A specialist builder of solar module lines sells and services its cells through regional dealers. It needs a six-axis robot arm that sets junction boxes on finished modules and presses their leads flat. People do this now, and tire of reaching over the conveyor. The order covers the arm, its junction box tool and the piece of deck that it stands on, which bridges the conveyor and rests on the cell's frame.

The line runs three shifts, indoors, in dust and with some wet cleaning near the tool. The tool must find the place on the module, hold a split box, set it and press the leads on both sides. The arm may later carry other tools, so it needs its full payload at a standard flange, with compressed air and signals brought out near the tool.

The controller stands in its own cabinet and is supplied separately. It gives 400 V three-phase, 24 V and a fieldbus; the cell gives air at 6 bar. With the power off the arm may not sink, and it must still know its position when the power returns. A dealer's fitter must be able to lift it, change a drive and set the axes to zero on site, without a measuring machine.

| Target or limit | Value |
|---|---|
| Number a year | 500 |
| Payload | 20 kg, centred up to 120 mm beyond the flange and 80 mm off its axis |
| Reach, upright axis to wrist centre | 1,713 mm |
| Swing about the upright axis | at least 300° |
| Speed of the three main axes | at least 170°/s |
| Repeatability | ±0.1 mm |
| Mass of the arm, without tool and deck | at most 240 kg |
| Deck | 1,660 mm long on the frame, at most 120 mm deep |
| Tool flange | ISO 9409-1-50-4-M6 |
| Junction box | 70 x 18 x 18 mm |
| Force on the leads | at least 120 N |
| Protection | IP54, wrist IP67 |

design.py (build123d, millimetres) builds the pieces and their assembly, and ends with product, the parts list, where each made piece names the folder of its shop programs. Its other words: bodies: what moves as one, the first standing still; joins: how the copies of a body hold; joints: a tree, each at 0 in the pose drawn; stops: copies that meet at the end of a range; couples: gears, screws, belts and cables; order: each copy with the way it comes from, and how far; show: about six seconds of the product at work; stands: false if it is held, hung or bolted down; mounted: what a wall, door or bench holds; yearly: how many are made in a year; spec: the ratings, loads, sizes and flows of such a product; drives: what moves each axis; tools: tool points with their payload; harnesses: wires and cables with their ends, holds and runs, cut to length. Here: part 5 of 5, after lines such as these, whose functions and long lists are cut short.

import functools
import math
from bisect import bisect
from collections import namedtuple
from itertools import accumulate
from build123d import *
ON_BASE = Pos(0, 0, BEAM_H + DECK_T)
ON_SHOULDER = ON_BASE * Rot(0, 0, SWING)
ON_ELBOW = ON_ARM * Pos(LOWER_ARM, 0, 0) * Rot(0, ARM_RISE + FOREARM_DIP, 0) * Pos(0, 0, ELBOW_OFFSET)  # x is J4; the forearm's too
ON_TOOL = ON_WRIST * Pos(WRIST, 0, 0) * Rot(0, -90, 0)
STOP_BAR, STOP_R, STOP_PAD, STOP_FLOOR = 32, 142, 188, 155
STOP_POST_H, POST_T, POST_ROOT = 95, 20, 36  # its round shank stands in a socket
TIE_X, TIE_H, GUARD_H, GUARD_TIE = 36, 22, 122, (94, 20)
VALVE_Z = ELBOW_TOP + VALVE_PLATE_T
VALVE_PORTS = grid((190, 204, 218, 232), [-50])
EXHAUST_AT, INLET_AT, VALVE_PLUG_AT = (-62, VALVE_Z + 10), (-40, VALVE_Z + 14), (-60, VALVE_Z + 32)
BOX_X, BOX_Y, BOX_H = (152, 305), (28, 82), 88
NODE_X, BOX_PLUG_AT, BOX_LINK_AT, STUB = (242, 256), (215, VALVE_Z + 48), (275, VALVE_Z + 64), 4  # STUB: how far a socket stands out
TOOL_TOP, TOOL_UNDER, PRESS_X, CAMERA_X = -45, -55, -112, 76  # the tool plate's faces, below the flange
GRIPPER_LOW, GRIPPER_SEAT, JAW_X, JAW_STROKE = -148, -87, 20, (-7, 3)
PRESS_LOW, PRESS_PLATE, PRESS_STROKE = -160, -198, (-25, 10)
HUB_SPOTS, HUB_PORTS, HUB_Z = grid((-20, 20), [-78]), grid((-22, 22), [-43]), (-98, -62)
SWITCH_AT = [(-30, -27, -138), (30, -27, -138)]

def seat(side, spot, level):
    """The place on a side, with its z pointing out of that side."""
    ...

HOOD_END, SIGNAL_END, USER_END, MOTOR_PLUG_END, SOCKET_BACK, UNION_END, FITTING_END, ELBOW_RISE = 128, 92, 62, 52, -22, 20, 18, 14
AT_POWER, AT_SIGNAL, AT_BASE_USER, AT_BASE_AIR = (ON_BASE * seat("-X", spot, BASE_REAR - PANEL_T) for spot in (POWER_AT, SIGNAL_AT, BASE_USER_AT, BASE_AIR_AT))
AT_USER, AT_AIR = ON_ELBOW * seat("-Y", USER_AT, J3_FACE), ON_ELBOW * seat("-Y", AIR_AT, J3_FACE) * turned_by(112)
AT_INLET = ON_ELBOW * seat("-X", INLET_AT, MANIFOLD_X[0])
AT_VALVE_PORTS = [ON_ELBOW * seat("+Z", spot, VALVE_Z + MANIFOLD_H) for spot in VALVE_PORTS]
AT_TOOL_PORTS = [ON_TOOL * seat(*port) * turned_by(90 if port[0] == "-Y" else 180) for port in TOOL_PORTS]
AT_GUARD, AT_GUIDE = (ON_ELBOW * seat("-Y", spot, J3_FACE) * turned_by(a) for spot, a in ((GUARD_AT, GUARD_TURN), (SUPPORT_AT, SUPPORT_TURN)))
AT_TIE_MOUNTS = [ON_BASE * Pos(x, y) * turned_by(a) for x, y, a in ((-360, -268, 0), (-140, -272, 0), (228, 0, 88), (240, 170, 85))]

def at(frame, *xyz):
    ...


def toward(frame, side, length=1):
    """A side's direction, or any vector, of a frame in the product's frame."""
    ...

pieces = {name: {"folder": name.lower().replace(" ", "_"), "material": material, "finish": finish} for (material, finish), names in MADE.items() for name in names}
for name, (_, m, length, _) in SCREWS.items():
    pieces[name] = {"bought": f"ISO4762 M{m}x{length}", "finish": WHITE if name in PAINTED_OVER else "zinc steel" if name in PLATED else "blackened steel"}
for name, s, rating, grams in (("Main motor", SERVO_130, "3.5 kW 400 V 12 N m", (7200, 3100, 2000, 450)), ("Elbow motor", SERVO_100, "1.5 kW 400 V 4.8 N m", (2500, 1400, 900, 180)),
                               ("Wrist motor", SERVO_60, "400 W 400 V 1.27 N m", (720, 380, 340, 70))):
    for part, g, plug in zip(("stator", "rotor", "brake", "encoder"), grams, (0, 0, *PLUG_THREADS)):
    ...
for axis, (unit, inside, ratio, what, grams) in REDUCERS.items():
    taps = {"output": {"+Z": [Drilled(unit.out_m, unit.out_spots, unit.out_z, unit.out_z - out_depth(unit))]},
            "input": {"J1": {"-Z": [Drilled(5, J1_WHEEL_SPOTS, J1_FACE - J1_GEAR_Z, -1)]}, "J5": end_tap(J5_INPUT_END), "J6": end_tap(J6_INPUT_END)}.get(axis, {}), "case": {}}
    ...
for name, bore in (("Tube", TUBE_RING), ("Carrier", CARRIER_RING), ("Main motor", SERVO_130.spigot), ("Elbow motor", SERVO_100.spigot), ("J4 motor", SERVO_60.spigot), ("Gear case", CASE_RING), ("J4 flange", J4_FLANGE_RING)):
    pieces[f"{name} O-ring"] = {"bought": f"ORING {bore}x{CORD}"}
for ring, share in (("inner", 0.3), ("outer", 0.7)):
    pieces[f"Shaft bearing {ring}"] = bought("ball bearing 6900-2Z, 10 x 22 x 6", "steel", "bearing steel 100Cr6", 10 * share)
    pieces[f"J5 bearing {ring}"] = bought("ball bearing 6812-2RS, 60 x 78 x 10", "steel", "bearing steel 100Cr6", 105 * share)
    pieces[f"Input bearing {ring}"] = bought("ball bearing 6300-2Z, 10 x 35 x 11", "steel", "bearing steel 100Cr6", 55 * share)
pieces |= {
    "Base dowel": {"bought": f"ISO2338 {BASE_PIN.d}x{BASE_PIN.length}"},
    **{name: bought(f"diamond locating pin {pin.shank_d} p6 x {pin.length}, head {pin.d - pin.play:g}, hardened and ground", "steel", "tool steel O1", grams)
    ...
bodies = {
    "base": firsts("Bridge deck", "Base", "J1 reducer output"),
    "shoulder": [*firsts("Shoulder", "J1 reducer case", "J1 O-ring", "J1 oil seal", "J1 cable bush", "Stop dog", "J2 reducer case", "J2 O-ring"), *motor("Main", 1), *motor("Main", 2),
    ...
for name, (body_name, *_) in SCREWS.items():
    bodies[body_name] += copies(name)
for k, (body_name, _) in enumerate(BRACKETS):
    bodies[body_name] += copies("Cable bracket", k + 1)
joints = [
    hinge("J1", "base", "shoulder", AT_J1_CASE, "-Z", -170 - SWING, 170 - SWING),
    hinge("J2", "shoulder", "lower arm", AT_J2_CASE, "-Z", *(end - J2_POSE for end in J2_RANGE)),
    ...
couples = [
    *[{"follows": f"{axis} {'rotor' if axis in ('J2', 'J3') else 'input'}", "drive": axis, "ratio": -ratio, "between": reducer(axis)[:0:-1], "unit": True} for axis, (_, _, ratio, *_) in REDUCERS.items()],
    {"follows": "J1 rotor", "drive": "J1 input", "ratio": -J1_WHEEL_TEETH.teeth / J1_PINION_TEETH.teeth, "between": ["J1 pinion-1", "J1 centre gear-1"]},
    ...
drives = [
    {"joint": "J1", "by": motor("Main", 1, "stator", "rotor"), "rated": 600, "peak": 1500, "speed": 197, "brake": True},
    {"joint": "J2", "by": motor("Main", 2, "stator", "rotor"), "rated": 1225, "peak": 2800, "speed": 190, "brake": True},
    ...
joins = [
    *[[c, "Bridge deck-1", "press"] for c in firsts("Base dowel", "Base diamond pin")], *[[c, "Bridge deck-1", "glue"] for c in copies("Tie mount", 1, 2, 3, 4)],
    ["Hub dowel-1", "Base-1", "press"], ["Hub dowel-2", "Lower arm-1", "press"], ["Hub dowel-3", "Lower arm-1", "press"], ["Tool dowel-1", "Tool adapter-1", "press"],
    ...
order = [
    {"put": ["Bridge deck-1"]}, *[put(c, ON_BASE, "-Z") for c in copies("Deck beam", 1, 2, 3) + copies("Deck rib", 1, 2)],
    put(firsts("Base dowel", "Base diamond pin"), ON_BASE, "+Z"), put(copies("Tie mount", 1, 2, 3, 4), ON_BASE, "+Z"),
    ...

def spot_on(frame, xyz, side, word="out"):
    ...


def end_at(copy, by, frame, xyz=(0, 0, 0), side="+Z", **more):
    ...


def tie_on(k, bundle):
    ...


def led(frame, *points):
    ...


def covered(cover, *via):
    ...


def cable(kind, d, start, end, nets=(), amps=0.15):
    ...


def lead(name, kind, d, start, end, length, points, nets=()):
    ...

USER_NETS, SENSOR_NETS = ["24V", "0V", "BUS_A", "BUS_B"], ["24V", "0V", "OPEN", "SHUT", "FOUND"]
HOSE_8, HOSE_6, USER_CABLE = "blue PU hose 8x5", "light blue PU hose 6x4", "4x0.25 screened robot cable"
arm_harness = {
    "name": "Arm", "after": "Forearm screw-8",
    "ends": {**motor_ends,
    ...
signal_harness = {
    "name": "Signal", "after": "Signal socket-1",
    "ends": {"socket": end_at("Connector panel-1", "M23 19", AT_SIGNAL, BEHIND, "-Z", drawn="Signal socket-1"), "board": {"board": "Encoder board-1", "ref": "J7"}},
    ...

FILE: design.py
floor_harness = {
    "name": "Floor",
    "ends": {"power": end_at("Power socket-1", "heavy-duty 36", AT_POWER, (0, 0, HOOD_END), drawn="Power gland-1", amps=16),
             "signal": end_at("Signal socket-1", "M23 19", AT_SIGNAL, (0, 0, SIGNAL_END), drawn="Signal plug-1"),
             "user": end_at("User socket-1", "M12 8", AT_BASE_USER, (0, 0, USER_END), drawn="User plug-1"),
             "air": end_at("Air inlet-1", "fitting", AT_BASE_AIR, (0, 0, UNION_END)),
             "cabinet": {"by": "open", **spot_on(AT_TIE_MOUNTS[-1], (60, 0, 22), "-X")}},
    "holds": {"wrap": spot_on(ON_BASE, (-470, -222, 25), (0.7, -0.7, 0), "along"),
              **{f"mount {k}": {"tie": f"Tie mount-{k}", **spot_on(place, (0, 0, 22), "+X", "along")} for k, place in enumerate(AT_TIE_MOUNTS, 1)}},
    "runs": [["power", 368, *led(ON_BASE, (-460, -15, 70), (-495, -130, 35)), "wrap"], ["signal", 325, *led(ON_BASE, (-440, -55, 75), (-485, -150, 40)), "wrap"],
             ["user", 300, *led(ON_BASE, (-420, -90, 90), (-480, -160, 50)), "wrap"], ["air", 325, *led(ON_BASE, (-335, -100, 68), (-385, -165, 25), (-415, -235, 12)), "mount 1"],
             covered("grey sleeve", "wrap", 123, "mount 1", 221, "mount 2", 528, *led(ON_BASE, (30, -250, 22), (160, -200, 30), (220, -95, 24)), "mount 3", 171, "mount 4", 60, "cabinet")],
    "cables": [cable("motor and brake cable, 36 cores", 20, "power", "cabinet"), cable("screened encoder cable, 8 pairs", 10, "signal", "cabinet"),
               cable("fieldbus cable", 7, "user", "cabinet"), cable(HOSE_8, 8, "air", "cabinet")],
}
dress_pack = {
    "name": "Dress pack",
    "ends": {**{f"valve {k}": end_at(f"Valve fitting-{k}", "fitting", place, (0, 0, FITTING_END)) for k, place in enumerate(AT_VALVE_PORTS, 1)},
             **{f"port {k}": end_at(f"Throttle fitting-{k}", "fitting", place, (FITTING_END, 0, ELBOW_RISE), "+X") for k, place in enumerate(AT_TOOL_PORTS, 1)},
             "box": end_at("Terminal box-1", "M8 5", ON_ELBOW * seat("-Y", BOX_PLUG_AT, BOX_Y[0] - STUB), exit=toward(ON_ELBOW, "+X")),
             "hub": end_at("Sensor hub-1", "M8 5", ON_TOOL * seat("+Z", HUB_PORTS[0], HUB_Z[1] + STUB))},
    "holds": {"rear": tie_on(5, 15), "front": tie_on(6, 17), "tool": tie_on(7, 17)},
    "runs": [*[[f"valve {k}", 205 + 14 * k, *led(ON_ELBOW, (x - 25, -40, 232), (125, -15, 195), (120, -4, 152)), "rear"] for k, (x, _) in enumerate(VALVE_PORTS, 1)],
             ["rear", 149, "front"], ["box", 100, "front"],
             covered("grey sleeve", "front", 1250, *led(ON_SHOULDER, (1100, 50, 745), (1090, 170, 600), (1045, 330, 420), (960, 410, 270), (875, 360, 230), (850, 250, 225), (930, 160, 210), (1040, 130, 215)), "tool"),
             ["tool", 215, *led(ON_TOOL, (-40, 25, -10), (-100, -30, 5)), "port 1"], ["tool", 225, *led(ON_TOOL, (-40, 22, -22), (-90, -42, -40)), "port 2"],
             ["tool", 190, *led(ON_TOOL, (-35, 30, -15), (-80, 52, -45)), "port 3"], ["tool", 235, *led(ON_TOOL, (-35, 32, -22), (-80, 58, -65)), "port 4"],
             ["tool", 160, *led(ON_TOOL, (-35, 25, -22), (-50, -20, -8)), "hub"]],
    "cables": [*[cable(HOSE_6, 6, f"valve {k}", f"port {k}") for k in (1, 2, 3, 4)], cable("5x0.25 robot cable", 5, "box", "hub", SENSOR_NETS, 0.3)],
}
harnesses = [
    arm_harness, signal_harness, floor_harness, dress_pack,
    lead("Air supply", HOSE_8, 8, end_at("Air outlet-1", "fitting", AT_AIR, (UNION_END, 0, ELBOW_RISE), "+X"), end_at("Supply fitting-1", "fitting", AT_INLET, (0, 0, UNION_END)),
         305, led(ON_ELBOW, (85, -98, 40), (58, -70, 110))),
    lead("Valve cable", "grey " + USER_CABLE, 7, end_at("User socket-2", "M12 8", AT_USER, (USER_END, 0, 25), "+X", drawn="Angled user plug-1"),
         end_at("Valve manifold-1", "M12 4", ON_ELBOW * seat("+X", VALVE_PLUG_AT, NODE_X[1] + STUB)), 350, led(ON_ELBOW, (300, -105, 30), (375, -85, 90)), USER_NETS),
    lead("Box link", "4x0.25 cable", 4.5, end_at("Valve manifold-1", "lead", ON_ELBOW, (NODE_X[1] - 7, -42, VALVE_Z + 42)),
         end_at("Terminal box-1", "M8 4", ON_ELBOW * seat("-Y", BOX_LINK_AT, BOX_Y[0] - STUB)), 60, [], USER_NETS),
    lead("Camera lead", "3x0.25 cable", 5, end_at("Camera-1", "lead", ON_TOOL, (CAMERA_X, -15, -80), "-Y"), end_at("Sensor hub-1", "M8 3", ON_TOOL * seat("+Z", HUB_PORTS[1], HUB_Z[1] + STUB)),
         185, led(ON_TOOL, (74, -58, -50), (50, -58, 8)), ["24V", "0V", "FOUND"]),
    *[lead(f"{net.title()} switch lead", "3x0.14 cable", 4, end_at("Gripper-1", "lead", ON_TOOL, switch, "-Z"),
           end_at("Sensor hub-1", "M8 3", ON_TOOL * seat("-Z", port, HUB_Z[0] - STUB), keyed="port number"), length, led(ON_TOOL, loop), ["24V", "0V", net])
      for net, switch, port, length, loop in zip(("OPEN", "SHUT"), SWITCH_AT, HUB_PORTS[::-1], (100, 120), ((-4, -40, -165), (4, -32, -178)))],
]

ARM_GRAMS, TOOLING_GRAMS, DECK_GRAMS = 210000, 5000, 218000

product = {
    "name": "Six-axis arm of a solar module cell",
    "yearly": 500,
    "pieces": pieces,
    "bodies": bodies,
    "joins": joins,
    "joints": joints,
    "couples": couples,
    "drives": drives,
    "stops": [{"joint": joint, "at": end, "between": pair} for joint, stroke, pair in (
        ("front jaw", JAW_STROKE, ["Gripper jaw-1", "Gripper-1"]), ("rear jaw", JAW_STROKE, ["Gripper jaw-2", "Gripper-1"]),
        ("press", PRESS_STROKE, ["Press rod-1", "Press cylinder-1"])) for end in stroke],
    "tools": [{"on": "Tool flange-1", "at": at(ON_TOOL, 0, 0, 0), "payload_kg": 20}],
    "order": order,
    "harnesses": harnesses,
    "show": [
        {"move": {"J2": -16, "J3": 6, "J5": 10, "press": -25, "front jaw": 3, "rear jaw": 3}, "seconds": 0.7},
        {"move": {"J1": 100, "J2": -30, "J3": -15, "J4": 60, "J5": 45, "J6": 90}, "seconds": 1.3},
        {"move": {"J1": 130, "J2": -6, "J3": 12, "J4": 0, "J5": -6}, "seconds": 0.9},
        {"move": {"front jaw": -7, "rear jaw": -7}, "seconds": 0.3},
        {"move": {"J1": 50, "J2": -30, "J3": -10, "J4": -45, "J5": 40, "J6": -45}, "seconds": 1.2},
        {"move": {"J1": 0, "J2": 0, "J3": 0, "J4": 0, "J5": 0, "J6": 0}, "seconds": 1.1},
        {"move": {"press": 10}, "seconds": 0.3},
        {"move": {"press": 0, "front jaw": 0, "rear jaw": 0}, "seconds": 0.3},
    ],
    "stands": False,
    "mounted": ["Bridge deck-1"],
    "spec": {"grams": ARM_GRAMS + TOOLING_GRAMS + DECK_GRAMS, "mates": [["Tool flange-1", "PCD 50"]],
             "loads": [{"on": "Tool flange-1", "newtons": 200, "way": [0, 0, -1], "at": at(ON_TOOL, 0, 0, 0)},
                       {"on": "Stop post-1", "newtons": 11500, "way": [0, 1, 0], "at": at(ON_BASE, -STOP_R, -POST_T / 2, 238)},
                       {"on": "Cable guard-1", "newtons": 200, "way": toward(AT_GUARD, "-Z"), "at": at(AT_GUARD, 180, 0, GUARD_H)}],
             "flows": [{"of": "air", "bar": 6, "in": at(AT_BASE_AIR, 0, 0, UNION_END - 2), "out": at(AT_INLET, 0, 0, 0), "bore": 3}]},
}
